Owners of small town gardens want the lawn kept short without pushing a mower and without burying a boundary wire. They need a robotic lawn mower with a camera that finds the grass by itself and turns away from obstacles. Most of these gardens have no outdoor socket, so charging happens indoors. The mower lives outside from April to October, in sun, rain and wet clippings. Children and pets may be near, so IEC 60335-2-107 applies.

The buyer moulds plastics and presses small metal parts. Its largest moulding press closes with 650 t. Assembly is by hand at benches, so nothing may need matching or adjusting.

| Target | Value |
|---|---|
| Volume | 30,000 a year |
| Factory cost | at most €130 |
| Lawn | 400 m² a week on at most four charges |
| Cutting width | 160 mm |
| Cutting height | set by hand without tools, from 25 mm or lower to 50 mm or higher, at least four settings |
| Slope | 25% |
| Supply and running time | 18 V, 1.5 h at a mean 45 W |
| Size, ready to mow | at most 520 x 390 x 250 mm |
| Mass, ready to mow | at most 7.5 kg |
| Protection | IP24 |
| Emergency stop | a push of at most 25 N anywhere on the control |
| Blades | at rest within 2 s of a stop, a lift at either end or a tip-over |

The designer's answer:

## What the lawn asks for

At the limit of 7.5 kg the mower weighs 74 N. A 25% slope takes 18 N and rolling in grass about 7 N, so each of two driven wheels of 95 mm radius needs 25 / 2 x 0.095 = 1.2 N m.

Running for 1.5 h at 45 W takes 67.5 Wh. Ten 18650 cells of 3.6 V and 2 Ah hold 72 Wh. Five in series give 18 V, and two in parallel give 1.6 h when new; a single string would stop after 0.8 h.

At 35 rpm the wheels give 0.35 m/s. With 160 mm of cut that is 200 m² an hour, so four charges pass over 400 m² about three times.

## Layout under the cost and press limits

| Choice | Taken | Loses, and why |
|---|---|---|
| Charging | pack that slides out | a dock needs a mains cable outdoors and costs a second product; a fixed battery means carrying the whole mower in |
| Steering | two driven rear wheels, front caster | a steered axle adds an actuator and can't turn on the spot |
| Body | narrow, wheels outside | a body over the wheels covers 470 x 350 mm, which in glass-filled PP at 0.45 t/cm² needs 740 t |
| Cutter | disc with three swinging blades | a rigid bar takes a stone's full blow |
| Height | cutter moves in the body | moving the wheels means two linked lifts |
| Wheel motors | brushed, geared | brushless ones need two more three-phase stages, against the cost aim |

The narrow chassis needs about 45 x 28 cm x 0.45 = 570 t.

The two gear motors lie in line across the tail. Each is 89.5 mm long behind a gearbox face 97 mm from the middle, which leaves 15 mm between them. The pack lies above them and the main board behind and below. The disc turns 110 mm ahead of the axle. The caster, with 20 mm of trail and a 60 mm wheel, sweeps a 50 mm radius about a pivot at 262 mm. It stays at least 10 mm clear of the guard in front of the blades.

## Wheels that climb

Each gear motor is rated at 2 N m and peaks at 4.5, against 1.2 needed. The controller ramps the start over 0.6 s to keep the nose down.

I estimate three quarters of the weight on the drive wheels, 28 N each. With a bump factor of three, 83 N acts 31 mm outside the 688 bearing. That bends the 8 mm shaft with 2.6 N m, or 51 MPa. Even doubled for the notch at the flat, that is under half of the roughly 250 MPa that C45 stands in rotating bending. If the gearbox's own bearing sits at its face, the 688 carries 83 x 44 / 13.5 = 270 N, about half its static rating.

A die-cast zinc housing holds bearing and seal and takes the motor's reaction: 4.5 / 0.051 = 88 N at each ear. The shaft's flat drives a sintered steel hub with a 15 mm hexagon, which spreads the torque into the plastic wheel.

## A cutter that gives way

A brushless motor drives the disc directly at 3,500 rpm. Its 0.13 N m is 48 W. Each 2.6 g blade, centred 62 mm out, pulls with 22 N. The blades hang on shoulder screws and fold back from stones.

A shield moves with the disc. Its cheeks reach 6 mm below the blades at every height, and fixed side walls stand outside them down to 30 mm above the lawn.

## Five heights from one knob

The motor sits in a cup on two 8 mm rods. Two pins in the cup rest on opposed stairs of a cam, which a knob turns through 144° for 40 mm of lift. A screw thread of the same radius, shallow enough to hold itself, would need more than a full turn; here the pins rest on flat lands. The cutter weighs about 8 N. On a 31° ramp at 32 mm radius, with friction of 0.15, that takes 0.22 N m, and the detent adds 0.08.

The right ear is bored 8.2 and guides. The left is bored 8.7 and takes up 0.35 mm of error either way in the rods' spacing, so that nobody need match parts. A steel strap under the cam holds the cutter while the knob is off.

## Stop, lift and bump

A plunger would cock when struck at its edge, so the stop control is a flap hinged at its rear. Its two springs give 5.1 N each when pressed, 37 mm from the hinge. That means 6 N at the front edge and 16 N at the rear one.

The caster's stem drops 8 mm when the nose is lifted. A tilt sensor covers a tip-over. Hall switches read the flap and the stem, and each is closed only while its magnet is near, so a broken lead stops the mower too. The stop acts in hardware and brakes all three motors.

The bumper slides 5 mm on two springs, from 9 to 22 N together. They absorb 0.08 J of the 0.46 J at full speed; the end stops and slipping wheels take the rest.

## Materials and processes

| Pieces | Material | Process and what it asks |
|---|---|---|
| Shell, bay liner, hatch, bumper | PP | moulded; draft, slides for side openings |
| Chassis, motor cup, blade shield | PP-GF30 | moulded; rod bores and caster seats finished afterwards |
| Top panel, knob, stop paddle | ASA | moulded; holds up in sun |
| Drive wheels, caps | PP | moulded in one grade, so damp doesn't loosen the snap |
| Blade disc, motor bracket, caster fork | PA6-GF30 | moulded |
| Cam, latch | acetal | moulded; slides dry |
| Pack base, case, cell holders | PC-ABS V0 | moulded |
| Axle housings | zinc | die cast, bearing seat bored |
| Wheel hubs | stainless steel | sintered |
| Disc hub | aluminium 6061-T6 | turned |
| Blades | stainless steel 420 | stamped, hardened, ground |
| Cam bearer, camera bracket | galvanised steel | stamped |
| Contact tabs | brass | stamped, tinned |

Motors, bearings, seals, cells, camera and ultrasonic sensors are bought.

## Leads and water

All leads stay inside. Combs hold the sensor leads away from the cutter, and the blade motor's lead hangs in a loop for the 40 mm of lift. Leads to the shell have slack, so it lifts off still plugged in. Sponge cord seals shell to chassis, a rubber bellows seals the moving cup, and a membrane vents the tub.

## Building and opening it

The chassis takes caster, bumper, bellows and cutter first, then board and drives. The shell is completed on its own bench, plugged in, lowered and held by six screws from below. Knob, wheels and pack follow. Blades change with one screw each, while a rod through one of three 8 mm holes, held by hand, keeps the disc still. Wheel caps push off through holes in the web.

## Check against the brief

| Target | Verdict |
|---|---|
| 30,000 a year | not yet settled: at 60 s a shot the shell fills one press for 500 h, but the other tools aren't planned |
| €130 | not costed, and the model has no charger for the pack yet: quotes for both must come first; no dock, brushed drives and wheels moulded in one with their lugs serve it |
| 400 m² a week | to be tested; three passes by calculation |
| 160 mm cut | met, 160 over the blade tips |
| Height | met, 20 to 60 in five settings against 25 to 50 in four |
| 25% slope | torque met, 2 against 1.2 N m; grip on wet grass to be tested |
| 18 V, 1.5 h at 45 W | 1.6 h by nominal capacity, but under 1.5 h once the cells have lost 7% of it; cells of 2.5 Ah would give 2 h when new and must be priced; to be tested with aged cells |
| Size | met, 470 x 349 x 222 with the hatch shut, within 520 x 390 x 250 |
| 7.5 kg | met, 6.5 kg |
| IP24 | to be tested |
| Outdoors, April to October | UV-stabilised plastics stand in the sun; weathering and caked clippings to be tested |
| IEC 60335-2-107 | open: the lifted tail has no switch of its own; the rest to be tested |
| Grass and obstacles | to be tested; camera and two ultrasonic sensors look ahead, the bumper reports contact. Missed at the sides: the wheels stand 27 mm outside the bumper on each side, so a post or a child's foot there meets a wheel first, unnoticed. Before release the bumper must grow to the wheels' full 349 mm and, as it gives only backward, be tested with glancing blows on its flanks |
| Stop push | met, 16 N at the worst edge, before friction, for which the limit of 25 leaves 9 |
| Blades at rest in 2 s | stop control, lifted nose and tip-over: about 1.2 s of braking estimated, to be tested; lifted tail: missed, as it has no lift switch and relies on tilt, so the blades may go on turning under it. Before release the drive wheels need lift sensing of their own in the same hardware stop. The model still lacks both this sensing and the wider bumper |
| 650 t press | met by estimate, about 570 t for the chassis at 0.45 t/cm² |
| No matching | not yet shown: no step adjusts anything, but the spacing tolerances of rods and ears must be added up against the 0.35 mm that the loose left bore gives either way |

Trade-offs I accept:
- A 95 mm strip stays uncut beside a wall.

Still open:
- The bumper's rear slots are 9.3 mm wide under 11 mm washers. That overlaps by only 0.85 mm a side at rest, and by about nothing on one side when the bumper swings fully. Washers of about 15 mm must replace them, or that side can slip off.
- Dense grass may ask for 0.12 N m at the disc, close to the motor's rating of 0.13. Its heat and the running time must be measured there, and a stronger motor taken if it overheats, or larger cells if the time falls short.

design.py (build123d, millimetres) builds the pieces and their assembly, and ends with product, the parts list, where each made piece names the folder of its shop programs. Its other words: bodies: what moves as one, the first standing still; joins: how the copies of a body hold; joints: a tree, each at 0 in the pose drawn; after: joints that move first; holds_by: the pair that keeps a setting, or hand, or load; lifted: off the floor for this move; stops: copies that meet at the end of a range; followers: pushed along until they touch; rolls: how it runs on the floor; springs: their two ends; cables: drawn only; order: each copy with the way it comes from, and how far; show: about six seconds of the product at work; comes_out: pulls right out; along: threaded on before the wire is fixed; slings: cloth or cord fast to two bodies; limbs: a latch, tab or flap that bends as part of its piece; yearly: how many are made in a year; spec: the ratings, loads, sizes and flows of such a product; turn: leaves its place by turning; drives: what moves each axis. Part 1 of 4:

FILE: design.py
"""Camera-guided robotic lawn mower, 18 V, 160 mm cut. x runs along the drive axle, y forward, z up from the lawn."""

import math
from functools import cache
from itertools import accumulate

from build123d import *


# Mouldings
DRAFT = 0.6
WALL, THIN, SHELL_T, HULL_T = 3, 2.5, 3.5, 4
OVERHEAD = 220  # cutters and bosses start above the roof
PILOT = {2.2: 1.7, 2.9: 2.3, 3.5: 2.8, 4.2: 3.3}  # cored holes for thread-forming screws
CLEAR = {2: 2.4, 2.2: 2.6, 2.9: 3.3, 3: 3.4, 3.5: 3.9, 4: 4.5, 4.2: 4.6}
BOSS = {2.2: 5, 2.9: 6.4, 3.5: 7.6, 4.2: 8.6}
COVE, HULL_COVE, RIB_COVE = 1.2, 2, 0.8  # radii in the corners between walls, between the chassis's walls, and at the roots of ribs
SHUT_OFF = 3.5  # the lean of a window's edge, along which steel shuts on steel
GATE_ROOM = 0.7  # left free for the stub of a gate

# Shell: contours from rim to crown (tail y, z; nose y, z; half width at the wheels, at the shoulders; y of the shoulders)
SKIN = [(-122, 96, 325, 77, 117, 138, 168),
        (-118, 122, 316, 104, 114, 132, 167),
        (-110, 148, 300, 131, 111, 126, 164),
        (-100, 171, 275, 154, 105, 118, 158),
        (-88, 188, 246, 171, 96, 107, 147),
        (-70, 201, 215, 181, 85, 92, 132),
        (-38, 209, 184, 190, 69, 69, 117),
        (14, 208, 160, 195.5, 46, 46, 113),
        (78, 204, 136, 199, 18, 18, 110)]
TAIL_FULL, NOSE_FULL = 4.2, 2.15  # 2 is an ellipse, more is squarer
HIP = 0.225  # share of the length that the tail's curve takes
FLANK = ((0.25, 0), (0.5, 0.03), (0.67, 0.3), (0.84, 0.8))  # how the side swells from the wheel to the shoulder
WAIST = SKIN[0][4]
SCOOP, SCOOP_Y, SCOOP_Z, SCOOP_BLEND = 4, 108, 99, 0.2  # the hollow round each wheel: depth, half axes about the axle, and the share of them that its edge takes
ARCH_R, ARCH_Z, ARCH_PROUD = 80, 75, 0.9  # the raised wheel arch
OPENING_X, OPENING_Y, SILL_Z, OPENING_R = 69.5, -12, 103.5, 4
PANEL = [(0, -3), (28, -3), (50, 2), (62, 18), (72, 46), (81, 86), (82, 116), (73, 147), (57, 173), (32, 192), (0, 199)]
PANEL_T, PANEL_SUNK, PANEL_RIDGE, CREST_R = 2, 1.2, 6, 47
PANEL_SEATS = [(side * x, y, z) for side in (-1, 1) for x, y, z in ((54, 50, 194), (46, 162, 180))]
PANEL_WELL_D, PANEL_RING = 8.8, 6  # an O-ring round each of the panel's bosses shuts its well
KEY_PLATE_X, KEY_PLATE_Y, KEY_PLATE_Z = 36, (-1.5, 28.2), (210.2, 213)  # the raised plate behind the stop paddle: half width; rear and front edge, and their heights
# Camera hood: sections (y, half width at the foot, half width at the top, top z, corner radius)
HOOD = [(244, 30, 25, 162, 5), (283, 26, 16, 177, 5), (297, 24, 15, 173, 7)]
HOOD_FOOT_Z, WINDOW_Y, LENS_Z, LENS_HOLE = 120, 289, 156, 19
WINDOW, WINDOW_R = [(-18, 144), (18, 144), (13, 171), (-13, 171)], 5
WINDOW_GATE_Z = WINDOW[0][1] + GATE_ROOM
VISOR = [(297.2, 168), (290.5, 142), (290.5, 138), (310, 138), (310, 168)]  # cut from under the hood's brow
CAMERA_TILT, CAMERA_SEAT_Z, CAMERA_BOSSES = 12, 148, [(-13, 252), (13, 252)]
MOUNT_T, MOUNT_FOOT_W, MOUNT_W, MOUNT_REAR_Y, MOUNT_SHOULDER, MOUNT_TOP = 1.5, 36, 22, 247, 3, 2
SONAR_X, SONAR_Y, SONAR_Z, SONAR_POD_D = 59, 268, 149, 22
SONAR_D, SONAR_L, SONAR_BEZEL, SONAR_TAIL_D, SONAR_TAIL_L = 16, 10, 18.2, 8, 9  # its tail has an M8 x 0.75 thread and the socket for its lead
RING_CORD, RING_ROOM = 1.5, 2.5  # the O-rings round window and sensors
RING_LEAD, RING_LEAD_ANGLE = 1, 18  # the cone over which an O-ring is led in
RING_AT, RING_SEAT = RING_LEAD + RING_CORD / 2, RING_LEAD + RING_CORD + 0.1  # from the cone's start to the ring's middle, and to what backs it
RAIN_X, RAIN_Y, RAIN_Z, RAIN_WELL_D = 6, 220, 174, 24
TAG_T, TAG_EYE = 0.3, 10.5  # the solder tags under the rain electrodes
KEYS, KEY_Y, KEY_D, KEY_SEAT_Z = (-16, 0, 16), 9, 8, 205.4
KEY_HOLE, KEY_GAP, KEY_STROKE = 13.6, 0.4, 0.9  # the switches stand 5 high and close after 0.25
KEY_BOARD_Z, KEY_BOSSES = 195, [(-29, 19), (29, 19)]
BOARD_T = 1.6

# Stop paddle: a flap whose two arms are hinged under the top panel
STOP_R, STOP_CENTRE_Y, STOP_REAR_Y, STOP_TOP = 39.5, 26, 29, 222
STOP_FLOOR, STOP_SWING, STOP_AXIS_Y, STOP_AXIS_Z, STOP_PIN_D, STOP_PIN_X = 200, 7, 5, 203, 4, 43
STOP_HEEL_Y = STOP_AXIS_Y + (STOP_AXIS_Z - STOP_FLOOR) / math.sin(math.radians(STOP_SWING))
STOP_ARM_X, STOP_ARM_TOP, STOP_SEATS, STOP_SPIGOT_D = (32, 38.5), 206.5, [(-22, 42), (22, 42)], 10.2
STOP_HALL_Y, STOP_HALL_Z, STOP_TOWER_X, STOP_MAGNET_X = 53, 209.4, 2.2, 2.7  # the Hall switch stands in a closed tower, and the magnet slides down past it

# Height knob and cam
CUTTER_Y = 110
DISH_R, DISH_Z, DISH_LEAN, DISH_LAND = 42, 197.5, 25, 0.9
KNOB_R, KNOB_H, KNOB_RIB_H = 27.5, 16, 3
GRIP = ((-13, 11), (19, 5.5))  # the grip's two ends: y, radius
HEIGHTS, HEIGHT_STEP, CLICK = (20, 30, 40, 50, 60), 10, 36  # degrees from click to click
CUT_HEIGHT = HEIGHTS[2]
DETENT_R, DETENT_BALL, DETENT_DEPTH, DETENT_FLOOR, KNOB_STOP_D = 21, 5, 0.9, 184.5, 6
CAM_Z, CAM_R, CAM_WALL, CAM_LAND_Z, CAM_LAND = 139.5, 34, 3.4, 144, 4.6
JOURNAL_D, JOURNAL_Z, SPINDLE_D, SPINDLE_FLATS, SPINDLE_TOP = 12, 186, 9, 7, 205
BEARER_T, BEARER_W, BEARER_EYE, BEARER_R, BEARER_ANGLE, CAM_SPIGOT_D = 2, 12, 32, 70, 135, 19.6  # the strap under the cam
BEARER_Z = CAM_Z - 0.3 - BEARER_T

# Cutter, heights above the blades' underside
CUT_D, BLADE_L, BLADE_W, BLADE_T, BLADE_HOLE, BLADE_EYE = 160, 35, 18, 0.6, 5.8, 9
BLADE_BEVEL, BLADE_LAND, BLADE_CORNER = 20, 0.05, 0.5
PIVOT_R = round(math.sqrt((CUT_D / 2) ** 2 - (BLADE_W / 2) ** 2) - (BLADE_L - BLADE_EYE), 1)
DISC_R, DISC_RIM_Z, DISC_PAD_Z, DISC_T = 66, 1.2, 6, 3
HUB_D, HUB_L, HUB_SPIGOT_D, HUB_SPIGOT_L, HUB_BORE, HUB_PCD = 27, 8, 11, 2.5, 8, 19.5
HUB_EDGE, HUB_LEAD_IN, HUB_FLAT = 0.3, 0.4, 3.5
CUP_Z, CUP_R, CUP_H, CUP_FLOOR, CUP_EAR_Z, CUP_EAR_L = 18, 40.6, 113.5, 3, 59, 47
FOLLOWER_D, FOLLOWER_L, FOLLOWER_R = 5, 16, 43.5
FOLLOWER_Z = CAM_LAND_Z + FOLLOWER_D / 2 - HEIGHTS[0] - CUP_Z  # above the cup's underside
LEAD_SLOT_ANGLE, LEAD_SLOT_Z, LEAD_SLOT_W = 225, 50, 6.5
SHIELD_R, SHIELD_H, SHIELD_PCD, BELLOWS_GAP, BELLOWS_CORNER = 85, 14, 60, 1.3, 2.2
CHEEK_X, CHEEK_Y, CHEEK_DROP = 87, 60, 6  # the shield's cheeks reach so far below the blades
BLADE_MOTOR_D, BLADE_MOTOR_L, BLADE_MOTOR_PCD, BLADE_MOTOR_PILOT = 50, 54, 36, 16
ROD_X, ROD_D, ROD_L, ROD_Z, ROD_SEAT, EAR_D = 66, 8, 110, 80, 5.5, 14.4
EAR_BORES = (8.7, 8.2)  # the right one guides; the left takes up the error in the rods' spacing
ROD_FLOAT = 0.7  # and so far to each side does the shell's left socket
EAR_FOOT_R = 8.3  # the shelf that carries each ear of the cup runs round it
WELL_R, WELL_HOLE_R, WELL_Z = 58, 48, 94

# Drive wheels
WHEEL_R, RIM_R, WHEEL_X, WHEEL_W = 95, 86, 124, 34.5
AXLE_Z = WHEEL_R
LUGS, LUG_ROOT, LUG_TIP, LUG_PHASE = 15, 11.5, 4.8, 17.5
CAP_R, CAP_RISE, CAP_BEAD, CAP_BEAD_Z = 78, 16, 0.5, -6.5
CAP_DOME = ((CAP_R - 0.2) ** 2 + CAP_RISE ** 2) / (2 * CAP_RISE)
WEB_Z, WEB_T, WHEEL_RIBS = 19.5, 4, 12
DRIVER_HEX, DRIVER_FLANGE, DRIVER_Z, DRIVER_SEAT_Z = 15, 21, -1.5, 0.5  # the steel hub between shaft and wheel
# Gear motors and axle housings
GEAR_X, GEAR_D, GEAR_L, CAN_L, ENCODER_L = 97, 36, 39.5, 40, 10
GEAR_PILOT, GEAR_PCD, SHAFT_D, SHAFT_FLAT = 22, 28, 8, 7
SHAFT_PLAY = 0.02  # the shaft is 8 f7, and slides through its bearing
SHAFT_L = WHEEL_X + WEB_Z - GEAR_X
FLANGE_T, BARREL_D, BARREL_L, BEARING_AT, SADDLE_R, AXLE_RING_X = 4.5, 22, 23.5, 11, 12.6, 114.5
BEARING_OD, BEARING_W, SEAL_W, SEAT_LEAD_IN = 16, 5, 7, 0.6  # 688 bearing and 8 x 16 x 7 shaft seal
EAR_Y, EAR_BACK, EAR_T, CRADLE_X, BRACKET_X = 25.5, 4.5, 3.5, 38, 45

# Chassis
LEDGE, LEDGE_EDGE, LIP_H, SKIRT_Z, SKIRT_END_Y, SKIRT_R = 2, 1.2, 5, 41, -80, 9
DECK_Z, TUB_Y, TUB_X, TONGUE_H, TONGUE_IN = 87, 24, 83, 6, SHELL_T + 1.6
GUARD_X, GUARD_Y, GUARD_Z, GUARD_FRONT_Z = 103, 200, 30, 49  # the grass comes in under the front guard
TOWERS = [(side * x, y, z) for side in (-1, 1) for x, y, z in ((86, -50, 170), (89, 43, 158), (45, 212, 156))]
MAIN_BOARD, MAIN_Y, MAIN_Z = (140, 66), -65, 51.5
MAIN_HOLES = [(x, y) for x in (-65, 65) for y in (-28, 28)]
HALL_BOARD, HALL_PITCH, HALL_OFFSET = (36, 18), 28, 3
VENT, VENT_D, VENT_PATCH = (-60, -14), 8, 19
COMB_X, COMB_TOP, LOOP_COMB = 84, 119, (-62, 51)  # the slots that grip the leads
ROOF_COMBS, ROOF_COMB_L = [(78, 28, 199), (COMB_X, CUTTER_Y, 191)], 19  # those that hang from the shell: x, y, root

# Caster
CASTER_Y, CASTER_D, CASTER_W, TRAIL, CASTER_DROP = 262, 60, 20, 20, 8
FORK_X, FORK_TOP, FORK_BOSS_Z, CASTER_AXLE_D = 15, 66, 78, 5
STEM_D, STEM_Z, STEM_TOP, COLLAR_D, COLLAR_T, STEM_KNURL_D = 7.9, 63, 123, 12, 2, 7.95
TUBE_Z, TUBE_TOP, LIFT_BOARD_Z, BUSH_SEAT = 81, 110, 128, 10  # reamed to H7 through both seats, so the pressed bushes keep a bore of 8 E10
CLIP_Z, CLIP_D, CLIP_GROOVE = TUBE_TOP + 1 + CASTER_DROP, 7, 0.95

# Bumper
BUMPER_X, BUMPER_NOSE, BUMPER_WIDEST_Y, BUMPER_END_Y = 147.5, 346, 160, 130
BUMPER_Z, BUMPER_TOP, BUMPER_T = 34, 71, 14
BUMP_TRAVEL, PIER_X, PIER_W, PIER_Y, PIER_Z = 5, 75, 27, (207, 272), 47
GUIDE_Y, GUIDE_D, FINGER_Y, BUMP_SPRING_L, BUMP_BOARD_Z = 230, 7, 253.5, 16.5, 52
BUMP_MAGNET_Y, BUMP_YAW = GUIDE_Y + HALL_OFFSET - 1.5, 2  # the rear slots are wider by the second, so that one side can give alone

# Hatch and bay: the hatch's outer line when shut (y, z)
HATCH_LINE = [(-30, 208.5), (-46, 206.5), (-68, 200.5), (-86, 186.5), (-98, 169), (-108.5, 145), (-115.5, 122), (-119.5, 98)]
HATCH_X, HATCH_FRONT_Y, HATCH_FOOT_Z, HATCH_OPEN = 68.5, -45.5, 108, 75
HATCH_RIM, HATCH_LIP, HATCH_CORNER, NOTCH_X = 11, 20, 3, 24
PIVOT_Y, PIVOT_Z, PIN_D, PIN_L = -29, 193.5, 4, 16
PIN_GRIP, PIN_CLIP_D = 13.85, 3.2  # from head to clip the pin holds arm, O-ring and wall together
FRICTION_CORD, FRICTION_SQUEEZE = 2, 0.5  # the O-rings that keep the hatch up
CATCH_T, CATCH_H, CATCH_BEAD, CATCH_Y, CATCH_SWING = 1.5, 7, 0.6, (-109, -92), 4  # two fingers whose beads snap under the shelves: root and tip
ARM_X, ARM_W, EYE_R = 49, 10, 4.5
ARM = [(-66, 200), (-66, 171), (-24.5, 167.5), (-24.5, 193.5), (-33.5, 193.5), (-33.5, 177), (-57, 179), (-57, 202.5)]
BAY_BACK_Y, BAY_X, BAY_UPPER_X, BAY_STEP_Z, BAY_TOP_Z = -56, 58.5, 48, 166.3, 199.5
SLAB_Y, SLAB_Z, TRAY_Y, TRAY_Z, TRAY_X, SHELF_Z = -42, 206.5, -97, 112, 51, 135.5
UPSTAND_Z, UPSTAND_R, BAY_SEAM_Z, GUTTER_Y, GUTTER_Z = 143.5, 4, 190, (-53.3, -48.4), 201.3
RAMP_X, RAMP_Y, MOUTH_CHAMFER, DRAIN_W = 23, -71, 2, 8  # what leads the pack into its socket, and water out of it
SUMP_Z, SUMP_L, SOCKET_FLANGE, GASKET_X, GASKET_Z, GASKET_W = 114.8, 9, 3.5, 40.8, (111.3, 182), 2
EJECT_Z, EJECT_L, EJECT_GRIP = 141, 14, 0.35  # the last is how far the spigot spreads the end coil
LINER_EARS, LINER_EAR_Z = [(-58, -2), (58, -2)], 196
LINER_FEET, FOOT_BOSS_L, FOOT_PILOT_L = [(-55, -93), (55, -93)], 10, 7.5  # two screws from below hold the liner's floor down on the sill's tape
FOOT_SEAT_Z, FOOT_HOLE, FOOT_REACH, SILL_T = 103.2, 3.7, 5, 3.8  # the plates that carry them lie 0.2 under that floor, which they draw down
TAPE_T, TAPE_GAP, TAPE_Y = 2, 1.5, -114.4  # the foam tape round the bay, free and squeezed, and where it crosses the sill
SOCKET_SCREWS = [(side * x, z) for side in (-1, 1) for x, z in ((41, 186), (44, 128))]

# Battery pack, 18 V, 4 Ah
PACK_X, PACK_FOOT_X, PACK_REAR_Y, PACK_FRONT_Y, PACK_WALL = 36, 26, -76, 46, 2
PACK_Z, PACK_SHOULDER_Z, PACK_SEAM_Z, PACK_TOP, PACK_NOSE_Z = 120, 135, 147, 177, 168.5
PACK_SCREWS = [(side * x, y) for side in (-1, 1) for x, y in ((20, -70), (27, 40.9))]
PACK_LEAD_IN = (3, 2)  # chamfers under and over its nose
PACK_HEEL = (-90, 155), (-64, PACK_Z)  # y and z of the slope under the rear face
LATCH_X, LATCH_LIP_Z, LATCH_TOP = 13.5, 140, 146.2
LATCH_TRAVEL, LATCH_SPRING_Y, LATCH_SEAT_Z = 3.4, -70, 134
CELL_D, CELL_ROOM, CELL_L, CELL_PITCH, CELL_Y, CELL_Z = 18.4, 18.7, 65, 19.7, -52.5, 146.6  # 18650 cells, 18.6 at most by IEC 61960
CELL_BUTTON, CELL_POLES = 1.2, (1, -1, 1, -1, 1)  # the side on which each column has its plus ends
CELL_COLUMNS = [CELL_Y + k * CELL_PITCH for k in range(5)]
CELL_ROWS = (CELL_Z, CELL_Z + CELL_ROOM)
VALLEYS = [y + CELL_PITCH / 2 for y in CELL_COLUMNS[:-1]]
LINK_T, LINK_H, LINK_W, END_LINK_W, LINK_R, LINK_HOLE, LINK_TAB_W, LEAD_Z = 0.2, 28, 29, 10, 1, 4, 4.6, 139.4
LINK_Z = sum(CELL_ROWS) / 2
LINKS = [((1, -1)[k % 2], y) for k, y in enumerate(VALLEYS)]  # side, y
END_LINKS = [(-1, CELL_COLUMNS[0]), (1, CELL_COLUMNS[-1])]
HOLDER_X, HOLDER_TOP, HOLDER_BORE, HOLDER_NECK, HOLDER_LEG_X, LEAD_GROOVE = (23.6, 33.6), 174.7, 18.6, 9, 19.5, 2.6
PACK_BOARD_X, PACK_BOARD_Y, PACK_BOARD_Z = 22, (-48, 39), 131
CELL_PAD, CELL_PAD_Y, HEAT_PAD, HEAT_PAD_AT = (20, 87, 0.8), CELL_COLUMNS[2], (10, 16, 6), (3, -18)  # foam on the cells, silicone between them and the thermistor
CONTACT_X, CONTACT_Z, CONTACT_T, TAB_W, FORK_Y, FORK_LEGS = 12, 126, 0.8, 6.3, 28, (2, 7)  # 6.3 x 0.8 quick-connect tabs
TAB_HOLE, TAB_HOLE_AT = 1.7, -6.5
SLOT_W, SLOT_H, SLOT_LEAD_IN, SLOT_REACH = 8, 2, 1.7, 8  # the pack's slots for the tabs

SIDES = (-1, 1)


def slope(degrees):
    return math.tan(math.radians(degrees))


def polar(radius, degrees):
    return radius * math.cos(math.radians(degrees)), radius * math.sin(math.radians(degrees))


def across(axis, at):
    """The sketch plane square to an axis; its coordinates are (y, z), (x, z) or (x, y)."""
    return {"x": Plane.YZ.offset(at), "y": Plane.XZ.offset(-at), "z": Plane.XY.offset(at)}[axis]


def way(axis, length=1):
    return Vector(*(length * (axis == name) for name in "xyz"))


def outline(corners, radius=0):
    """A flat polygon with rounded corners."""
    face = Face(Wire.make_polygon([(*c, 0) for c in corners]))
    return face.fillet_2d(radius, face.vertices()) if radius else face


def mirrored(half):
    """The corners of a symmetric outline, from those of its right half."""
    return [*half, *((-u, v) for u, v in half[::-1] if u)]


def prism(face, start, end, axis="z", draft=DRAFT):
    """The face at start, drawn along the axis to end and narrowing by the draft."""
    placed = across(axis, start) * (face if isinstance(face, Face) else outline(face))
    run = way(axis, end - start)
    if not draft:
        return Solid.extrude(placed, run)
    return Solid.extrude_taper(placed if placed.normal_at().dot(run) > 0 else -placed, run, draft)


def block(u0, u1, v0, v1, start, end, axis="z", radius=0, draft=DRAFT):
    return prism(outline([(u0, v0), (u1, v0), (u1, v1), (u0, v1)], radius), start, end, axis, draft)


def post(u, v, d, start, end, axis="z", draft=DRAFT):
    """Round, d across at start, narrowing toward end; a negative draft widens it."""
    foot = Plane(across(axis, start).from_local_coords((u, v)), z_dir=way(axis, end - start))
    length = abs(end - start)
    return Solid.make_cone(d / 2, d / 2 - length * slope(draft), length, foot) if draft else Solid.make_cylinder(d / 2, length, foot)


def hole(u, v, d, start, end, axis="z"):
    return post(u, v, d, start, end, axis, 0)


def pilot(u, v, screw, start, end, axis="z"):
    """The cored hole for a thread-forming screw that enters at start."""
    return post(u, v, PILOT[screw] + 0.1, start, end, axis)


def turned(profile, degrees=360):
    """A solid of revolution about z from its (radius, z) corners."""
    return Solid.revolve(Plane.XZ * outline(profile), degrees, Axis.Z)


def both(*solids):
    """The solids and their mirror images on the other side of the mower."""
    return [*solids, *(s.mirror(Plane.YZ) for s in solids)]


def rounded_end(solid, end, radius):
    """The solid with the edges of its foot (end is 0) or its top (-1) rounded."""
    return solid.fillet(radius, solid.edges().group_by(Axis.Z)[end])


def corners_at(sketch, *points):
    return [sketch.vertices().sort_by_distance((*point, 0))[0] for point in points]


def inside_corners(part, where=lambda point: True, shortest=0):
    """The sharp inside edges of a part whose middle lies where asked."""
    sides = {}
    for face in part.faces():
        for edge in face.edges():
            if edge.length > shortest and where(edge @ 0.5):
                sides.setdefault(edge, []).append(face.normal_at(edge @ 0.5))
    return [edge for edge, normals in sides.items() if len(normals) == 2 and normals[0].cross(normals[1]).dot(edge % 0.5) < -0.6]


def rim_z(y):
    """Height of the sloping plane in which shell and chassis meet."""
    y0, z0, y1, z1 = SKIN[0][:4]
    return z0 + (z1 - z0) * (y - y0) / (y1 - y0)


def contour(row):
    """Points on the right half of one of the shell's contours, from tail to nose."""
    y0, z0, y1, z1, waist, shoulder, at = row
    hip = y0 + HIP * (y1 - y0)

    def quarter(half, start, tip, full, turns):
        rays = [polar(1, turn) for turn in turns]
        return [(half * s * k, start + (tip - start) * c * k) for c, s in rays for k in [(s ** full + abs(c) ** full) ** (-1 / full)]]

    plan = quarter(waist, hip, y0, TAIL_FULL, (0, 12, 24, 35, 45, 55, 66, 78, 90))
    plan += [(waist + (shoulder - waist) * swell, hip + (at - hip) * run) for run, swell in FLANK]
    plan += quarter(shoulder, at, y1, NOSE_FULL, range(90, -1, -15))
    return [Vector(x, y, z0 + (z1 - z0) * (y - y0) / (y1 - y0)) for x, y in plan]


def along(points, k):
    """The direction of a contour at its k-th point."""
    if k in (0, len(points) - 1):
        return Vector(-1 if k else 1, 0, 0)
    return ((points[k + 1] - points[k]).normalized() + (points[k] - points[k - 1]).normalized()).normalized()


def rim(out, above=0, level=None, points=None):
    """The shell's rim moved outward, at a height above the rim's plane or at a level."""
    points = points or contour(SKIN[0])
    moved = [p + along(points, k).cross(Vector(0, 0, 1)).normalized() * out for k, p in enumerate(points)]
    return [Vector(p.X, p.Y, rim_z(p.Y) + above if level is None else level) for p in moved]


def pace(count):
    """The parameters that all contours of so many points share."""
    points = contour(SKIN[2])
    parts = (count - 1) // (len(points) - 1)
    return [0, *accumulate((b - a).length / parts for a, b in zip(points, points[1:]) for _ in range(parts))]


def half_ring(points):
    run = pace(len(points))
    ends = [Vector(sign * (points[a] - points[b]).length / abs(run[a] - run[b]), 0, 0) for sign, a, b in ((1, 0, 1), (-1, -1, -2))]
    return Edge.make_spline(points, ends, parameters=run, scale=False)


def eased(share):
    share = min(max(share, 0), 1)
    return share * share * (3 - 2 * share)


def scooped(row):
    """A contour in finer steps, drawn in where it passes the wheel; the hollow runs out toward the rim."""
    def hollow(p):
        reach = math.hypot(p.Y / SCOOP_Y, (p.Z - AXLE_Z) / SCOOP_Z)
        return p - way("x", SCOOP * eased((1 - reach) / SCOOP_BLEND) * eased((p.Z - SILL_Z) / (SCOOP_Z - 20)))

    points = contour(row)
    curve = half_ring(points).geom_adaptor()
    return [hollow(Vector(curve.Value(u))) for u in pace(3 * len(points) - 2)]


def lofted(rings, ruled=False):
    """A symmetric solid through half contours, closed flat at the first and the last."""
    edges = [half_ring(points) for points in rings]
    sides = both(*Shell.make_loft([Wire([e]) for e in edges], ruled).faces())
    solid = Solid(Shell([*sides, *(Face(Wire(both(e))) for e in (edges[0], edges[-1]))]))
    return solid.fix()


def between(rows):
    """The rows, with one more on a smooth curve between each two."""
    ends = [[2 * a - b for a, b in zip(rows[0], rows[1])], *rows, [2 * a - b for a, b in zip(rows[-1], rows[-2])]]
    middles = [[(9 * (b + c) - a - d) / 16 for a, b, c, d in zip(*four)] for four in zip(ends, ends[1:], ends[2:], ends[3:])]
    return [*(row for pair in zip(rows, middles) for row in pair), rows[-1]]


@cache
def skin(depth=0):
    """The shell's outer form, or the room that lies depth inside it."""
    rings = [scooped(row) for row in between(between(SKIN))]
    if not depth:
        return lofted(rings)
    inner = [[p - along(ring, k).cross(rings[i + 1][k] - rings[i - 1][k]).normalized() * depth for k, p in enumerate(ring)] for i, ring in enumerate(rings[1:-1], 1)]
    return lofted([rim(-depth + 0.1, -1, points=rings[0]), *inner, [p - Vector(0, 0, depth) for p in rings[-1]]])


@cache
def roof(x, y):
    return max(point.Z for point, _ in skin().find_intersection_points(Axis((abs(x), y, 0), (0, 0, 1))))


def under_rim(above, y0=-200, y1=400):
    """All that lies under a plane parallel to the rim's."""
    return prism([(y0, 0), (y1, 0), (y1, rim_z(y1) + above), (y0, rim_z(y0) + above)], -200, 200, "x", 0)


def half_disc(grow, ahead=0):
    """The stop paddle's outline, grown all round; ahead gives its front room to swing."""
    with BuildSketch() as sketch:
        with Locations((0, STOP_CENTRE_Y + ahead)):
            Circle(STOP_R + grow)
        split(bisect_by=Plane.XZ.offset(grow - STOP_REAR_Y), keep=Keep.BOTTOM)
        fillet(sketch.vertices().group_by(Axis.Y)[0], max(2 + grow, 1.5))
    return sketch.face()


def comb(x, y, lead, root, tip):
    """Two fins that pinch leads of this size."""
    half = lead / 2 - 0.45
    return [block(*sorted((x + side * half, x + side * (half + 2.8))), y - 7, y + 7, root, tip) for side in SIDES]


def panel_outline(grow):
    points = [Vector(*p) for p in PANEL]
    half = [(p + along(points, k).cross(Vector(0, 0, 1)) * grow) for k, p in enumerate(points)]
    return Face(Wire(both(Edge.make_spline(half, [(1, 0, 0), (-1, 0, 0)]))))


def hood(inset, front):
    """The camera hood's outer form, or the room in it."""
    sections = [*HOOD[:2], HOOD[2]] if not inset else [*HOOD[:2], (front, HOOD[1][1] - 0.3, HOOD[1][2] - 0.3, HOOD[1][3] - 0.6, HOOD[1][4])]
    faces = [across("y", y) * outline(mirrored([(foot - inset, HOOD_FOOT_Z), (top - inset, z - inset)]), r - inset) for y, foot, top, z, r in sections]
    return Solid.make_loft([f.outer_wire() for f in faces], ruled=True)


def shell_front_cuts():
    """What the front slide forms: the camera's window and the seats of both ultrasonic heads."""
    seat_y = SONAR_Y - 2
    return [prism(outline(WINDOW, WINDOW_R), 298, WINDOW_Y, "y", 1), hole(0, LENS_Z, LENS_HOLE, 297, WINDOW_Y - SHELL_T - 0.3, "y"),
            hole(0, LENS_Z, LENS_HOLE + RING_ROOM, 297, WINDOW_Y - RING_SEAT, "y"), post(0, LENS_Z, LENS_HOLE + RING_ROOM, WINDOW_Y - RING_LEAD, WINDOW_Y, "y", -RING_LEAD_ANGLE),
            *both(post(SONAR_X, SONAR_Z, SONAR_D + RING_ROOM, seat_y - 2, 310, "y", -DRAFT), hole(SONAR_X, SONAR_Z, SONAR_D + 0.1, 300, seat_y - SONAR_L, "y"),
                  hole(SONAR_X, SONAR_Z, SONAR_TAIL_D + 0.4, 300, seat_y - SONAR_L - THIN - 0.3, "y"))]


def dish_pad():
    return post(0, CUTTER_Y, 2 * DISH_R - 2, DISH_Z, DISH_Z - 5, draft=-10)


def wheel_arches():
    return both(skin().moved(Location((ARCH_PROUD, 0, 0))) & hole(0, ARCH_Z, 2 * ARCH_R, WAIST - 20, WAIST + 10, "x"))


def bay_opening(inset=0, foot=SILL_Z, rear=-140):
    half = OPENING_X + (OVERHEAD - SILL_Z) * slope(DRAFT) - inset
    return block(-half, half, rear, OPENING_Y + 1.4, OVERHEAD, foot)


def opening_corners():
    """The blends between sill and cheeks, as far as the liner leaves room for them."""
    corner = block(OPENING_X - TAPE_GAP + 0.2, OPENING_X + 1, SILL_Z - 1, SILL_Z + OPENING_R, -140, TAPE_Y - 0.1, "y", draft=0)
    return both(corner - hole(OPENING_X - OPENING_R + 0.2, SILL_Z + OPENING_R, 2 * OPENING_R, -141, TAPE_Y, "y"))


def stop_slots():
    """Slots for the stop paddle's arms, and the bearings of its pins.."""
    x0, x1 = STOP_ARM_X
    bearing = STOP_PIN_D + 0.2
    return both(block(x0 - 0.6, x1 + 0.6, STOP_AXIS_Y - 3.2, STOP_REAR_Y + 3, OVERHEAD, STOP_FLOOR), hole(STOP_AXIS_Y, STOP_AXIS_Z + 0.05, bearing, x1, STOP_PIN_X + 0.5, "x"),
                prism([(STOP_AXIS_Y - bearing / 2, STOP_AXIS_Z + 0.05), (STOP_AXIS_Y + bearing / 2, STOP_AXIS_Z + 0.05), (STOP_AXIS_Y + 2.7, OVERHEAD), (STOP_AXIS_Y - 2.7, OVERHEAD)], x1, STOP_PIN_X + 0.5, "x", 0))


def panel_well(x, y, z):
    """A step carries the O-ring."""
    r, step, cone, high = PANEL_WELL_D / 2, RING_LEAD - 0.05, RING_SEAT + 0.4, OVERHEAD - z
    wide = r + 1.5 * RING_LEAD * slope(RING_LEAD_ANGLE)
    return turned([(0, 0), (r - 0.8, 0), (r - 0.7, step), (r, step), (r + cone * slope(DRAFT), cone), (wide, cone + 1.5 * RING_LEAD),
                   (wide + high * slope(DRAFT), high), (0, high)]).moved(Location((x, y, z)))


@cache
def shell_top_cuts():
    """Recesses, pockets and holes that open upward."""
    nose = PANEL[-1][1]
    gate_room = block(-3.5, 3.5, nose - 2, nose + GATE_ROOM + 0.1, 170, OVERHEAD, radius=0.5, draft=0)  # for the panel's gate
    recess = prism(panel_outline(0.3), 170, OVERHEAD, draft=0) + gate_room - skin().moved(Location((0, 0, -PANEL_SUNK)))
    recess -= dish_pad()
    dish = post(0, CUTTER_Y, 2 * DISH_R + 2, DISH_Z, OVERHEAD, draft=-DISH_LEAN)
    rebate = block(0.1 - OPENING_X, OPENING_X - 0.1, TAPE_Y - 0.1, TAPE_Y + 6, SILL_Z + 1, SILL_Z + 0.1 - TAPE_GAP, draft=0)
    seats = block(0.1 - OPENING_X, OPENING_X - 0.1, TAPE_Y + 5, BAY_BACK_Y, SILL_Z + 1, FOOT_SEAT_Z, draft=0)  # for the liner's feet
    return [recess, dish, bay_opening() - opening_corners(), rebate, seats,
            *(hole(x, y, FOOT_HOLE, SILL_Z - SILL_T - 0.3, SILL_Z) for x, y in LINER_FEET),
            prism(half_disc(0.8, 1), OVERHEAD, STOP_FLOOR), *stop_slots(),
            hole(0, CUTTER_Y, JOURNAL_D + 0.2, JOURNAL_Z + 2, OVERHEAD),
            hole(0, CUTTER_Y - DETENT_R, DETENT_BALL + 0.3, DETENT_FLOOR, OVERHEAD),
            block(KEYS[0] - 8.3, KEYS[-1] + 8.3, KEY_Y - 7.8, KEY_Y + 7.8, OVERHEAD, KEY_SEAT_Z, radius=3),
            *(hole(x, KEY_Y, KEY_HOLE, KEY_SEAT_Z - THIN - 0.3, OVERHEAD) for x in KEYS),
            *(panel_well(*seat) for seat in PANEL_SEATS),
            *(hole(x, y, CLEAR[2.9], z - THIN - 0.3, OVERHEAD) for x, y, z in PANEL_SEATS),
            post(0, RAIN_Y, RAIN_WELL_D, RAIN_Z, 190, draft=-10),
            *(hole(side * RAIN_X, RAIN_Y, CLEAR[3], RAIN_Z - WALL - 0.3, 190) for side in SIDES)]


def axle_arches():
    """The shell's notches over both saddles."""
    width, top = SADDLE_R + WALL + TAPE_GAP - 0.1, AXLE_Z + TAPE_GAP
    arch = prism(mirrored([(width + (top - 85) * slope(SHUT_OFF), 85), (width, top)]), WAIST - 8, WAIST + 6, "x", 0) + hole(0, AXLE_Z, 2 * SADDLE_R, WAIST - 8, WAIST + 6, "x")
    return both(arch & prism([(0, 80), (WAIST + 3 + 30 * slope(SHUT_OFF), 80), (WAIST + 3, 110), (0, 110)], -20, 20, "y", 0))


@cache
def shell_outside():
    with BuildPart() as outside:
        add(skin())
        add([dish_pad(), *wheel_arches()])
        add(hood(0, None) - prism([*VISOR[:2], (VISOR[1][0], HOOD_FOOT_Z - 1), (VISOR[3][0], HOOD_FOOT_Z - 1), VISOR[4]], -40, 40, "x", 0))
        add(both(hole(SONAR_X, SONAR_Z, SONAR_POD_D, SONAR_Y, SONAR_Y - 35, "y")))
        add(shell_top_cuts(), mode=Mode.SUBTRACT)
        add(shell_front_cuts(), mode=Mode.SUBTRACT)
        # spigots for the stop paddle's springs, and the tower over its Hall switch
        add([post(x, y, STOP_SPIGOT_D, STOP_FLOOR, STOP_FLOOR + 4) for x, y in STOP_SEATS])
        add(block(-STOP_TOWER_X, STOP_TOWER_X, STOP_HALL_Y - 3.8, STOP_HALL_Y + 3.8, STOP_FLOOR, STOP_HALL_Z + 3.3))
        # the rib round the knob's front, height marks and the knob's stop
        rib = turned([(KNOB_R + 1, DISH_Z), (KNOB_R + 2.8, DISH_Z), (KNOB_R + 2.5, DISH_Z + KNOB_RIB_H), (KNOB_R + 1.3, DISH_Z + KNOB_RIB_H)], 4 * CLICK)
        add(rib.rotate(Axis.Z, 90 - 2 * CLICK).moved(Location((0, CUTTER_Y))))
        with BuildSketch(Plane.XY.offset(DISH_Z)):
            with Locations((0, CUTTER_Y)):
                with PolarLocations(KNOB_R + 7, len(HEIGHTS), 90 - 2 * CLICK, len(HEIGHTS) * CLICK):
                    SlotOverall(6, 1.6)
        extrude(amount=0.7)
        add(post(0, CUTTER_Y + DETENT_R, KNOB_STOP_D, DISH_Z, DISH_Z + 2))
    return outside.part


def rod_stretch(side, d, start, end, draft):
    """Round about the right guide rod's head, and oblong across the mower about the left one's."""
    if side > 0:
        return post(ROD_X, CUTTER_Y, d, start, end, draft=draft)
    with BuildSketch(mode=Mode.PRIVATE) as slot:
        with Locations((-ROD_X, CUTTER_Y)):
            SlotCenterToCenter(2 * ROD_FLOAT, d)
    return prism(slot.face(), start, end, draft=draft)


@cache
def shell_room():
    """The shell's inside, round its bosses, ribs and pockets.."""
    def boss(x, y, z, d):
        return post(x, y, d, z, OVERHEAD, draft=-DRAFT)

    screwed = [(x, y, z, 4.2) for x, y, z in TOWERS] + [(x, y, LINER_EAR_Z, 2.9) for x, y in LINER_EARS]
    screwed += [(x, y, KEY_BOARD_Z, 2.9) for x, y in KEY_BOSSES] + [(x, y, CAMERA_SEAT_Z, 2.9) for x, y in CAMERA_BOSSES]
    rod_z = ROD_Z + ROD_L - ROD_SEAT
    pod = SONAR_D / 2 + 2.8
    lean, foot, top = slope(SHUT_OFF), BAY_BACK_Y + 3.5, OPENING_Y + 1.9
    cheek = [(-130, SILL_Z + 0.5), (foot, SILL_Z + 0.5), (foot + (160 - SILL_Z) * lean, 160), (top - (OVERHEAD - 162) * lean, 162), (top, OVERHEAD), (-130, OVERHEAD)]
    cheeks = prism(cheek, -90, 90, "x", 0) & block(-OPENING_X - 3.8, OPENING_X + 3.8, -150, 20, OVERHEAD + 1, SILL_Z - 1)
    shelf = block(-OPENING_X - 2.5, OPENING_X + 2.5, -130, TAPE_Y + 3, SILL_Z + 1, SILL_Z - SILL_T)
    foot_x, foot_y = LINER_FEET[1]
    corner_plate = block(foot_x - FOOT_REACH, OPENING_X + 2.5, -130, foot_y + FOOT_REACH, SILL_Z + 1, SILL_Z - SILL_T, radius=2)
    with BuildPart() as room:
        add(skin(SHELL_T))
        add(hood(WALL, WINDOW_Y - SHELL_T))
        add(both(block(STOP_ARM_X[0] - 3.2, STOP_ARM_X[1] + 3.2, STOP_AXIS_Y - 5.8, STOP_REAR_Y + 1, OVERHEAD, STOP_FLOOR - THIN),
                 block(STOP_ARM_X[1], STOP_PIN_X + 3.2, STOP_AXIS_Y - 4.8, STOP_AXIS_Y + 4.8, OVERHEAD, STOP_FLOOR - 1.2),
                 *(fin for x, y, root in ROOF_COMBS for fin in comb(x, y, 4, root, root - ROOF_COMB_L))), mode=Mode.SUBTRACT)
        add([cheeks, shelf, *both(corner_plate), prism(half_disc(0.8 + THIN, 1), OVERHEAD, STOP_FLOOR - THIN), post(0, CUTTER_Y, 2 * (DISH_R + WALL), DISH_Z - WALL, OVERHEAD, draft=-DISH_LEAN),
             block(KEYS[0] - 11, KEYS[-1] + 11, KEY_Y - 10.5, KEY_Y + 10.5, OVERHEAD, KEY_SEAT_Z - THIN, radius=5),
             boss(0, RAIN_Y, RAIN_Z - WALL, RAIN_WELL_D + 2 * WALL)], mode=Mode.SUBTRACT)
        add([*(boss(x, y, z, BOSS[d]) for x, y, z, d in screwed),
             *(boss(x, y, z - THIN, PANEL_WELL_D + 5) for x, y, z in PANEL_SEATS), *(rod_stretch(side, ROD_D + 5.7, OVERHEAD, rod_z, DRAFT) for side in SIDES),
             boss(0, CUTTER_Y, JOURNAL_Z, JOURNAL_D + 7.5), boss(0, CUTTER_Y - DETENT_R, DETENT_FLOOR - 2, DETENT_BALL + 4)], mode=Mode.SUBTRACT)
        seat = [(SONAR_X - pod - 1, 190), (SONAR_X - pod, SONAR_Z - 5), (SONAR_X - 5, SONAR_Z - pod - 1), (SONAR_X + 5, SONAR_Z - pod - 1), (SONAR_X + pod, SONAR_Z - 5), (SONAR_X + pod + 1, 190)]
        back = SONAR_Y - 2 - SONAR_L - THIN
        add(both(prism(seat, back, 310, "y", 0) & prism([(back + 0.5, 130), (310, 130), (310, 195), (back - 0.2, 195)], 0, 100, "x", 0)), mode=Mode.SUBTRACT)
        add([*(pilot(x, y, d, z - 1, roof(x, y) - SHELL_T - (0 if d < 4 else 1)) for x, y, z, d in screwed),
             *(rod_stretch(side, ROD_D + 0.3, rod_z - 1, ROD_Z + ROD_L + 1, 0.5) for side in SIDES), *(rod_stretch(side, ROD_D + 2.2, rod_z, rod_z + 1.8, 35) for side in SIDES),
             hole(0, CUTTER_Y, JOURNAL_D + 3.2, JOURNAL_Z - 1, JOURNAL_Z + 2.6), post(0, CUTTER_Y, JOURNAL_D + 4.2, JOURNAL_Z, JOURNAL_Z + 0.8, draft=40),
             post(0, CUTTER_Y, JOURNAL_D + 1.4, JOURNAL_Z + 2.6, JOURNAL_Z + 3.8, draft=35), *axle_arches(),
             *(post(x, y, STOP_SPIGOT_D - 2 * THIN, STOP_FLOOR - WALL, STOP_FLOOR + 1.5) for x, y in STOP_SEATS),
             block(-1.1, 1.1, STOP_HALL_Y - 2.6, STOP_HALL_Y + 2.6, STOP_FLOOR - WALL, STOP_HALL_Z + 2.1),
             block(-2.4, 2.4, STOP_HALL_Y - 3.9, STOP_HALL_Y + 3.9, STOP_FLOOR - WALL, STOP_FLOOR - 1, draft=35)])
    return room.part


@cache
def make_shell():
    with BuildPart() as shell:
        add(shell_outside())
        add(shell_room(), mode=Mode.SUBTRACT)
    return shell.part


def panel_z(x, y):
    """The top panel's face: it follows the roof and rises to a ridge round the knob."""
    reach = math.hypot(x, y - CUTTER_Y)
    sine = (y - CUTTER_Y) / reach if reach else 0
    front, side, rear = PANEL[-1][1] - CUTTER_Y, max(PANEL)[0], CUTTER_Y - PANEL[0][1]
    edge = side + (front - rear) / 2 * sine + ((front + rear) / 2 - side) * sine ** 2
    out = min(max((reach - CREST_R) / (edge - CREST_R), 0), 1)
    return roof(x, y) + PANEL_T - PANEL_SUNK + 0.15 + PANEL_RIDGE * math.cos(out * math.pi / 2) ** 2


@cache
def panel_face():
    return Face.make_surface_from_array_of_points([[(x, y, panel_z(x, y)) for x in range(-88, 89, 8)] for y in range(-14, 211, 8)], tol=0.03)


def under_panel(depth):
    return Solid.extrude(panel_face().moved(Location((0, 0, -depth))), (0, 0, -60))


def dish_drain():
    """Rain leaves the knob's dish under the panel.."""
    return block(-4, 4, CUTTER_Y + DISH_R - 4, CUTTER_Y + DISH_R + 4, DISH_Z - 1, DISH_Z + 1.6)


def key_plate(depth):
    """All that lies depth or more under the key plate's sloping face."""
    (y0, y1), (z0, z1) = KEY_PLATE_Y, KEY_PLATE_Z
    return prism([(y0, 200), (y1 + 1, 200), (y1 + 1, z1 - depth), (y0, z0 - depth)], -60, 60, "x", 0)


def key_plate_hollow():
    return block(6 - KEY_PLATE_X, KEY_PLATE_X - 6, KEY_Y + 8, KEY_PLATE_Y[1] - PANEL_T, 205, OVERHEAD) & key_plate(PANEL_T)


def panel_boss(x, y, z):
    """Its end is a cone, over which the O-ring is pushed on.."""
    r, high = BOSS[2.9] / 2, OVERHEAD - z
    return turned([(0, 0), (r - RING_LEAD * slope(RING_LEAD_ANGLE), 0), (r, RING_LEAD), (r + high * slope(DRAFT), high), (0, high)]).moved(Location((x, y, z)))


def dish_land():
    """Where the stop paddle's opening cuts through the dish's wall, this takes the feather edge off.."""
    def edge(x):
        y = STOP_CENTRE_Y + 1 + math.sqrt((STOP_R + 0.8) ** 2 - x ** 2)
        return Vector(x, DISH_Z + (math.hypot(x, CUTTER_Y - y) - DISH_LAND - (DISH_R - 1.4)) / slope(DISH_LEAN))

    line = Edge.make_spline([edge(x) for x in range(-18, 19, 3)])
    return prism(Face(Wire([line, Edge.make_line(line @ 1, line @ 0)])), STOP_CENTRE_Y + 30, CUTTER_Y - 30, "y", 0)


def dish_cove():
    """The round corner under the panel at the root of the dish's wall.."""
    def under(r, angle):
        x, y = polar(r, angle)
        return panel_z(x, CUTTER_Y + y) - PANEL_T

    sections, reach = [], PANEL_T
    for angle in range(-75, 256, 15):
        r = DISH_R
        for _ in range(4):
            z = under(r, angle)
            r = DISH_R + 0.8 + (z - DISH_Z - 0.1) * slope(DISH_LEAN)
        foot, tip = (r - 0.1 - reach * slope(DISH_LEAN), 0, z - reach), (r + reach, 0, under(r + reach, angle) + 0.1)
        section = Wire([Edge.make_three_point_arc(foot, (r + 0.2, 0, z - 0.5), tip), *Wire.make_polygon([tip, (r - 0.3, 0, z + 0.6), foot], False).edges()])
        sections.append(section.rotate(Axis.Z, angle).moved(Location((0, CUTTER_Y))))
    return Solid.make_loft(sections)


@cache
def make_top_panel():
    with BuildPart() as panel:
        add(Solid.extrude(panel_face(), (0, 0, -PANEL_T)))
        add(prism(panel_outline(0), 170, OVERHEAD, draft=0), mode=Mode.INTERSECT)
        add([post(0, CUTTER_Y, 2 * DISH_R + 1.6, DISH_Z + 0.1, OVERHEAD, draft=-DISH_LEAN) & under_panel(1), dish_cove(),
             *(panel_boss(*seat) & under_panel(1) for seat in PANEL_SEATS)])
        # two ribs on each boss keep its O-ring down in the well
        add([block(x - 4.1, x + 4.1, y - 0.7, y + 0.7, z + RING_SEAT, OVERHEAD, draft=-DRAFT) & under_panel(1) for x, y, z in PANEL_SEATS])
        add((block(-KEY_PLATE_X, KEY_PLATE_X, KEY_PLATE_Y[0], STOP_REAR_Y + 2, 207, OVERHEAD, radius=2, draft=1) & key_plate(0)) - under_panel(1))
        # pegs that keep the stop paddle's pins in their bearings, and pads that its arms rise against
        add(both(block(STOP_ARM_X[1] + 1.2, STOP_PIN_X, STOP_AXIS_Y - 1.6, STOP_AXIS_Y + 1.6, STOP_ARM_TOP + 2, STOP_AXIS_Z + STOP_PIN_D / 2 + 0.2),
                 block(STOP_ARM_X[0] + 1, STOP_ARM_X[1] - 1, STOP_REAR_Y - 5, STOP_REAR_Y - 1.5, STOP_ARM_TOP + 2, STOP_ARM_TOP)))
        add([post(0, CUTTER_Y, 2 * DISH_R - 2.8, DISH_Z, OVERHEAD, draft=-DISH_LEAN), prism(half_disc(0.8, 1), 195, OVERHEAD, draft=0), dish_land(), dish_drain(), key_plate_hollow(),
             *(hole(x, KEY_Y, KEY_D + 0.6, 200, OVERHEAD) for x in KEYS),
             *(pilot(x, y, 2.9, z, panel_z(x, y) - PANEL_T - 0.3) for x, y, z in PANEL_SEATS)], mode=Mode.SUBTRACT)
    return panel.part


def make_keypad():
    """Silicone mat with three keys: power, start and spiral. Each hangs in a thin web, over a skirt that plugs its hole in the shell.."""
    seat, web = KEY_SEAT_Z, KEY_HOLE - 1.8
    with BuildPart() as keypad:
        add(block(KEYS[0] - 8, KEYS[-1] + 8, KEY_Y - 7.5, KEY_Y + 7.5, seat, seat + 1.5, radius=3, draft=0))
        add([post(x, KEY_Y, KEY_D, seat + 1.5, seat + 7.2, draft=3) for x in KEYS])
        fillet(keypad.edges().group_by(Axis.Z)[-1], 0.8)
        add([hole(x, KEY_Y, KEY_HOLE + 0.4, seat, seat - THIN) for x in KEYS])
        chamfer(keypad.edges().group_by(Axis.Z)[0], 0.4)
        add([hole(x, KEY_Y, web, seat - THIN, seat + 0.9) for x in KEYS], mode=Mode.SUBTRACT)
        add([post(x, KEY_Y, 4.5, seat + 1, KEY_BOARD_Z + 5 + KEY_GAP, draft=3) for x in KEYS])
    return keypad.part


def stop_foot(y):
    """The height of the stop paddle's foot, which is cut so that it lies flat on the pocket's floor when pressed."""
    return STOP_AXIS_Z + max(y - STOP_HEEL_Y, 0) * slope(STOP_SWING)


def under_stop():
    return prism([(-50, 150), (120, 150), *((y, stop_foot(y)) for y in (120, STOP_HEEL_Y, -50))], -90, 90, "x", 0)

def make_stop_paddle():
    ceiling = STOP_TOP - THIN
    x0, x1 = STOP_ARM_X
    y, z = STOP_HALL_Y, STOP_HALL_Z
    with BuildPart() as paddle:
        add(prism(half_disc(0.1), STOP_AXIS_Z, STOP_TOP))
        fillet(paddle.edges().group_by(Axis.Z)[-1], 1.2)
        add(both(block(x0, x1, STOP_AXIS_Y - STOP_PIN_D / 2, STOP_REAR_Y + 1.5, STOP_AXIS_Z, STOP_ARM_TOP)))  # arms
        add(rounded_end(prism(half_disc(-2), STOP_AXIS_Z, ceiling), -1, COVE), mode=Mode.SUBTRACT)
        # spigots for the springs, the magnet's seat and the pins
        add([*(post(u, v, STOP_SPIGOT_D, ceiling, ceiling - 3) for u, v in STOP_SEATS), block(STOP_MAGNET_X, STOP_MAGNET_X + 4.6, y - 4.7, y + 4.7, ceiling, STOP_AXIS_Z)])
        seat = hole(y, z, 6.1, 0, STOP_MAGNET_X + 3.1, "x") + prism([(y - 3.05, z), (y + 3.05, z), (y + 3.15, STOP_AXIS_Z), (y - 3.15, STOP_AXIS_Z)], 0, STOP_MAGNET_X + 3.1, "x", 0)
        add([*(post(u, v, STOP_SPIGOT_D - 3, ceiling - 3, ceiling) for u, v in STOP_SEATS), seat, under_stop()], mode=Mode.SUBTRACT)
        add(both(hole(STOP_AXIS_Y, STOP_AXIS_Z, STOP_PIN_D, x0 + 0.3, STOP_PIN_X, "x")))
    return paddle.part


def teardrop(grow):
    """The outline of the knob's grip."""
    (y0, r0), (y1, r1) = GRIP
    lean = math.degrees(math.asin((r0 - r1) / (y1 - y0)))
    (ax, ay), (bx, by) = polar(r0 + grow, lean), polar(r1 + grow, lean)
    return Face(Wire([Edge.make_line((ax, y0 + ay), (bx, y1 + by)), Edge.make_three_point_arc((bx, y1 + by), (0, y1 + r1 + grow), (-bx, y1 + by)),
                      Edge.make_line((-bx, y1 + by), (-ax, y0 + ay)), Edge.make_three_point_arc((-ax, y0 + ay), (0, y0 - r0 - grow), (ax, y0 + ay))]))


def double_d(d, flats, start, end):
    return post(0, 0, d, start, end) & block(-flats / 2, flats / 2, -d, d, start, end)


def make_knob():
    socket = SPINDLE_TOP - DISH_Z
    gap = 2 * CLICK + math.degrees(math.asin(KNOB_STOP_D / 2 / DETENT_R))  # the detent track ends on the stop post
    with BuildPart() as knob:
        with BuildSketch(Plane.XZ):
            with BuildLine():
                RadiusArc((0, 6.5), (KNOB_R - 0.2, 3.6), 130)
                Polyline((KNOB_R - 0.2, 3.6), (KNOB_R, 0.5), (KNOB_R - 2, 0.5), (KNOB_R - 2.1, 2.2), (0, 4.2), (0, 6.5))
            make_face()
        revolve(axis=Axis.Z)
        grip = prism(teardrop(0.3), 3.8, KNOB_H, draft=2)
        add(grip.fillet(1.2, grip.edges().group_by(Axis.Z)[-1]))
        add([prism(teardrop(-2.4), KNOB_H, 6.5, draft=1), prism(teardrop(-1.6), KNOB_H, KNOB_H - 2.4, draft=0)], mode=Mode.SUBTRACT)
        # hub, detent track and its five notches
        add([post(0, 0, 14.5, 4, 0), post(0, 0, 14.5, 4, socket + 2.5)])
        add(turned([(DETENT_R - 2.2, 0.5), (DETENT_R + 2.2, 0.5), (DETENT_R + 2.3, 3.4), (DETENT_R - 2.3, 3.4)], 360 - 2 * gap).rotate(Axis.Z, 90 + gap))
        add([hole(0, 0.5 + DETENT_DEPTH - 2.55, 5.1, -DETENT_R - 3, 3 - DETENT_R, "y").rotate(Axis.Z, k * CLICK) for k in range(-2, 3)], mode=Mode.SUBTRACT)
        add([double_d(SPINDLE_D + 0.1, SPINDLE_FLATS + 0.1, 0, socket), hole(0, 0, CLEAR[2.9], 0, KNOB_H)], mode=Mode.SUBTRACT)
        # coves behind the rim, round the hub and on the floor of the grip's pocket
        fillet(inside_corners(knob.part, lambda p: math.hypot(p.X, p.Y) > KNOB_R - 2.5 or 7 < math.hypot(p.X, p.Y) < 7.5 and p.Z < 4), RIB_COVE)
        fillet(inside_corners(knob.part, lambda p: abs(p.Z - 6.5) < 0.01), RIB_COVE)
    return knob.part


def make_knob_cap():
    """A soft plug, 0.25 oversize all round."""
    with BuildPart() as cap:
        add(prism(teardrop(-1.35), 0, 2.2, draft=0))
        add(prism(teardrop(-3.6), 2.2, 1.4, draft=30), mode=Mode.SUBTRACT)
    return cap.part


def make_camera_window():
    with BuildPart() as window:
        add(prism(Face(outline(WINDOW, WINDOW_R).outer_wire().offset_2d(-0.4)), 0, 1.8, "y", 0))
        add(hole(0, LENS_Z, LENS_HOLE + 0.04, 0, -SHELL_T - 0.1, "y"))
        add(post(0, LENS_Z, LENS_HOLE + 0.5, -SHELL_T - 0.1, -SHELL_T - 2, "y", RING_LEAD_ANGLE))  # the barb that opens the O-ring and snaps behind the hood's wall
        add(post(0, LENS_Z, LENS_HOLE - 2.4, -SHELL_T - 2, 0, "y", 2), mode=Mode.SUBTRACT)
        fillet(inside_corners(window.part, lambda p: abs(p.Y) < 0.01), RIB_COVE)
        split(bisect_by=Plane.XY.offset(WINDOW_GATE_Z), keep=Keep.TOP)  # the lower edge stands back for the gate
    return window.part


CAMERA = Plane((0, WINDOW_Y - WALL - 17.5, LENS_Z + 3), x_dir=(-1, 0, 0), z_dir=(0, *polar(1, -CAMERA_TILT)))  # the module's back
CAMERA_SCREWS = [(-7, -3), (7, -3)]


def camera_bend():
    """Where the bracket's bend begins on its foot, and ends on its upright, in the camera's plane. Its inner radius is one thickness."""
    centre = CAMERA_SEAT_Z + MOUNT_T
    end = (centre - CAMERA.origin.Z + 2 * MOUNT_T * CAMERA.z_dir.Z) / CAMERA.y_dir.Z
    return CAMERA.from_local_coords((0, end, -2 * MOUNT_T)).Y, end


def make_camera_bracket():
    start, end = camera_bend()
    foot, bend = CAMERA_SEAT_Z - MOUNT_T, 90 - CAMERA_TILT
    with BuildPart() as bracket:
        with BuildSketch(Plane.XY.offset(foot)):
            Polygon(*mirrored([(MOUNT_FOOT_W / 2, MOUNT_REAR_Y), (MOUNT_FOOT_W / 2, start - MOUNT_SHOULDER), (MOUNT_W / 2, start - MOUNT_SHOULDER), (MOUNT_W / 2, start)]), align=None)
            with Locations(*CAMERA_BOSSES):
                Circle(CLEAR[2.9] / 2, mode=Mode.SUBTRACT)
        extrude(amount=MOUNT_T)
        revolve(bracket.faces().sort_by(Axis.Y)[-1], Axis((0, start, CAMERA_SEAT_Z + MOUNT_T), (1, 0, 0)), bend)
        with BuildSketch(CAMERA):
            with Locations((0, (end + MOUNT_TOP) / 2)):
                Rectangle(MOUNT_W, MOUNT_TOP - end)
            with Locations(*CAMERA_SCREWS):
                Circle(CLEAR[2] / 2, mode=Mode.SUBTRACT)
        extrude(amount=-MOUNT_T)
    return bracket.part


def tub(out, floor, front, deck):
    """The tub under the tail, with the deck ahead of it: its inside or its outside."""
    side = outline([(-150, floor), (front - 1, floor), (front, deck), (400, deck), (400, 130), (-150, 130)])
    step = prism(side.fillet_2d(HULL_COVE, corners_at(side, (front - 1, floor), (front, deck))), -200, 200, "x", 0)
    half = TUB_X - (floor - SKIRT_Z) * slope(22.5)
    bilge = prism(mirrored([(half - 5, floor - 5), (WAIST, floor + WAIST - half), (200, floor + WAIST - half), (200, 150)]), -150, 400, "y", 0)
    return lofted([rim(out - 7, level=floor - 1), rim(out, TONGUE_H + 1)], ruled=True) & step & bilge


def pier(x, inset, start, end):
    return block(x - PIER_W / 2 - 0.6 + inset, x + PIER_W / 2 + 0.6 - inset, PIER_Y[0] - 0.6 + inset, PIER_Y[1] + 0.6 - inset, start, end, radius=5 - inset)


def bearer_screws():
    return [(x, CUTTER_Y + y) for x, y in (polar(side * BEARER_R, BEARER_ANGLE) for side in SIDES)]


def pillars():
    """Screw pillars that stand on the tub's floor or the deck: x, y, foot, top, screw."""
    ear = GEAR_X - EAR_BACK
    return [*((side * ear, -EAR_Y, SKIRT_Z, DECK_Z, 3.5) for side in SIDES), (0, -EAR_Y, SKIRT_Z, AXLE_Z, 3.5),
            *((side * HALL_PITCH / 2, CASTER_Y, DECK_Z - HULL_T, LIFT_BOARD_Z, 2.9) for side in SIDES), *((x, y, DECK_Z - HULL_T, BEARER_Z, 3.5) for x, y in bearer_screws())]


def tower_foot(y):
    return SKIRT_Z if y < TUB_Y else DECK_Z - HULL_T


def guides():
    """Where the bumper's arms are screwed to the piers."""
    return [(side * PIER_X, GUIDE_Y + end * HALL_PITCH / 2) for side in SIDES for end in SIDES]


def side_guards():
    """The walls on both sides of the cutter, which reach lower than the skirt."""
    return [block(side * GUARD_X - 2.1, side * GUARD_X + 2.1, TUB_Y - 2, GUARD_Y + 2.1, DECK_Z, GUARD_Z) for side in SIDES]


def chassis_screwed():
    """Blind holes for the screws that come from above: x, y, top, screw."""
    return [*((x, y, top, d) for x, y, _, top, d in pillars()), *((side * (GEAR_X - EAR_BACK), EAR_Y, DECK_Z, 3.5) for side in SIDES), (0, EAR_Y, AXLE_Z, 3.5)]


def on_deck(point):
    """Among the ribs, towers and pillars that stand on the deck, clear of the tongue."""
    return DECK_Z - 0.1 < point.Z < DECK_Z + 13 and TUB_Y + 5 < point.Y < CASTER_Y + 35 and (abs(point.X) < GUARD_X - 2 or abs(point.Y - 178) < 1.6 and abs(point.X) < 116.1)


def in_tub(point):
    """On the tub's floor and bilges, or along a cradle."""
    return -98 < point.Y < TUB_Y and point.Z > SKIRT_Z + HULL_T - 0.1 and (point.Z < 60 and point.Y < 15 or abs(abs(point.X) - CRADLE_X) < 2)


def side_edges(solid, level):
    """The long edges at this level along both flanks."""
    return solid.edges().filter_by(lambda e: abs(e.center().Z - level) < 0.01 and e.length > 150 and abs(e.center().X) > 50)
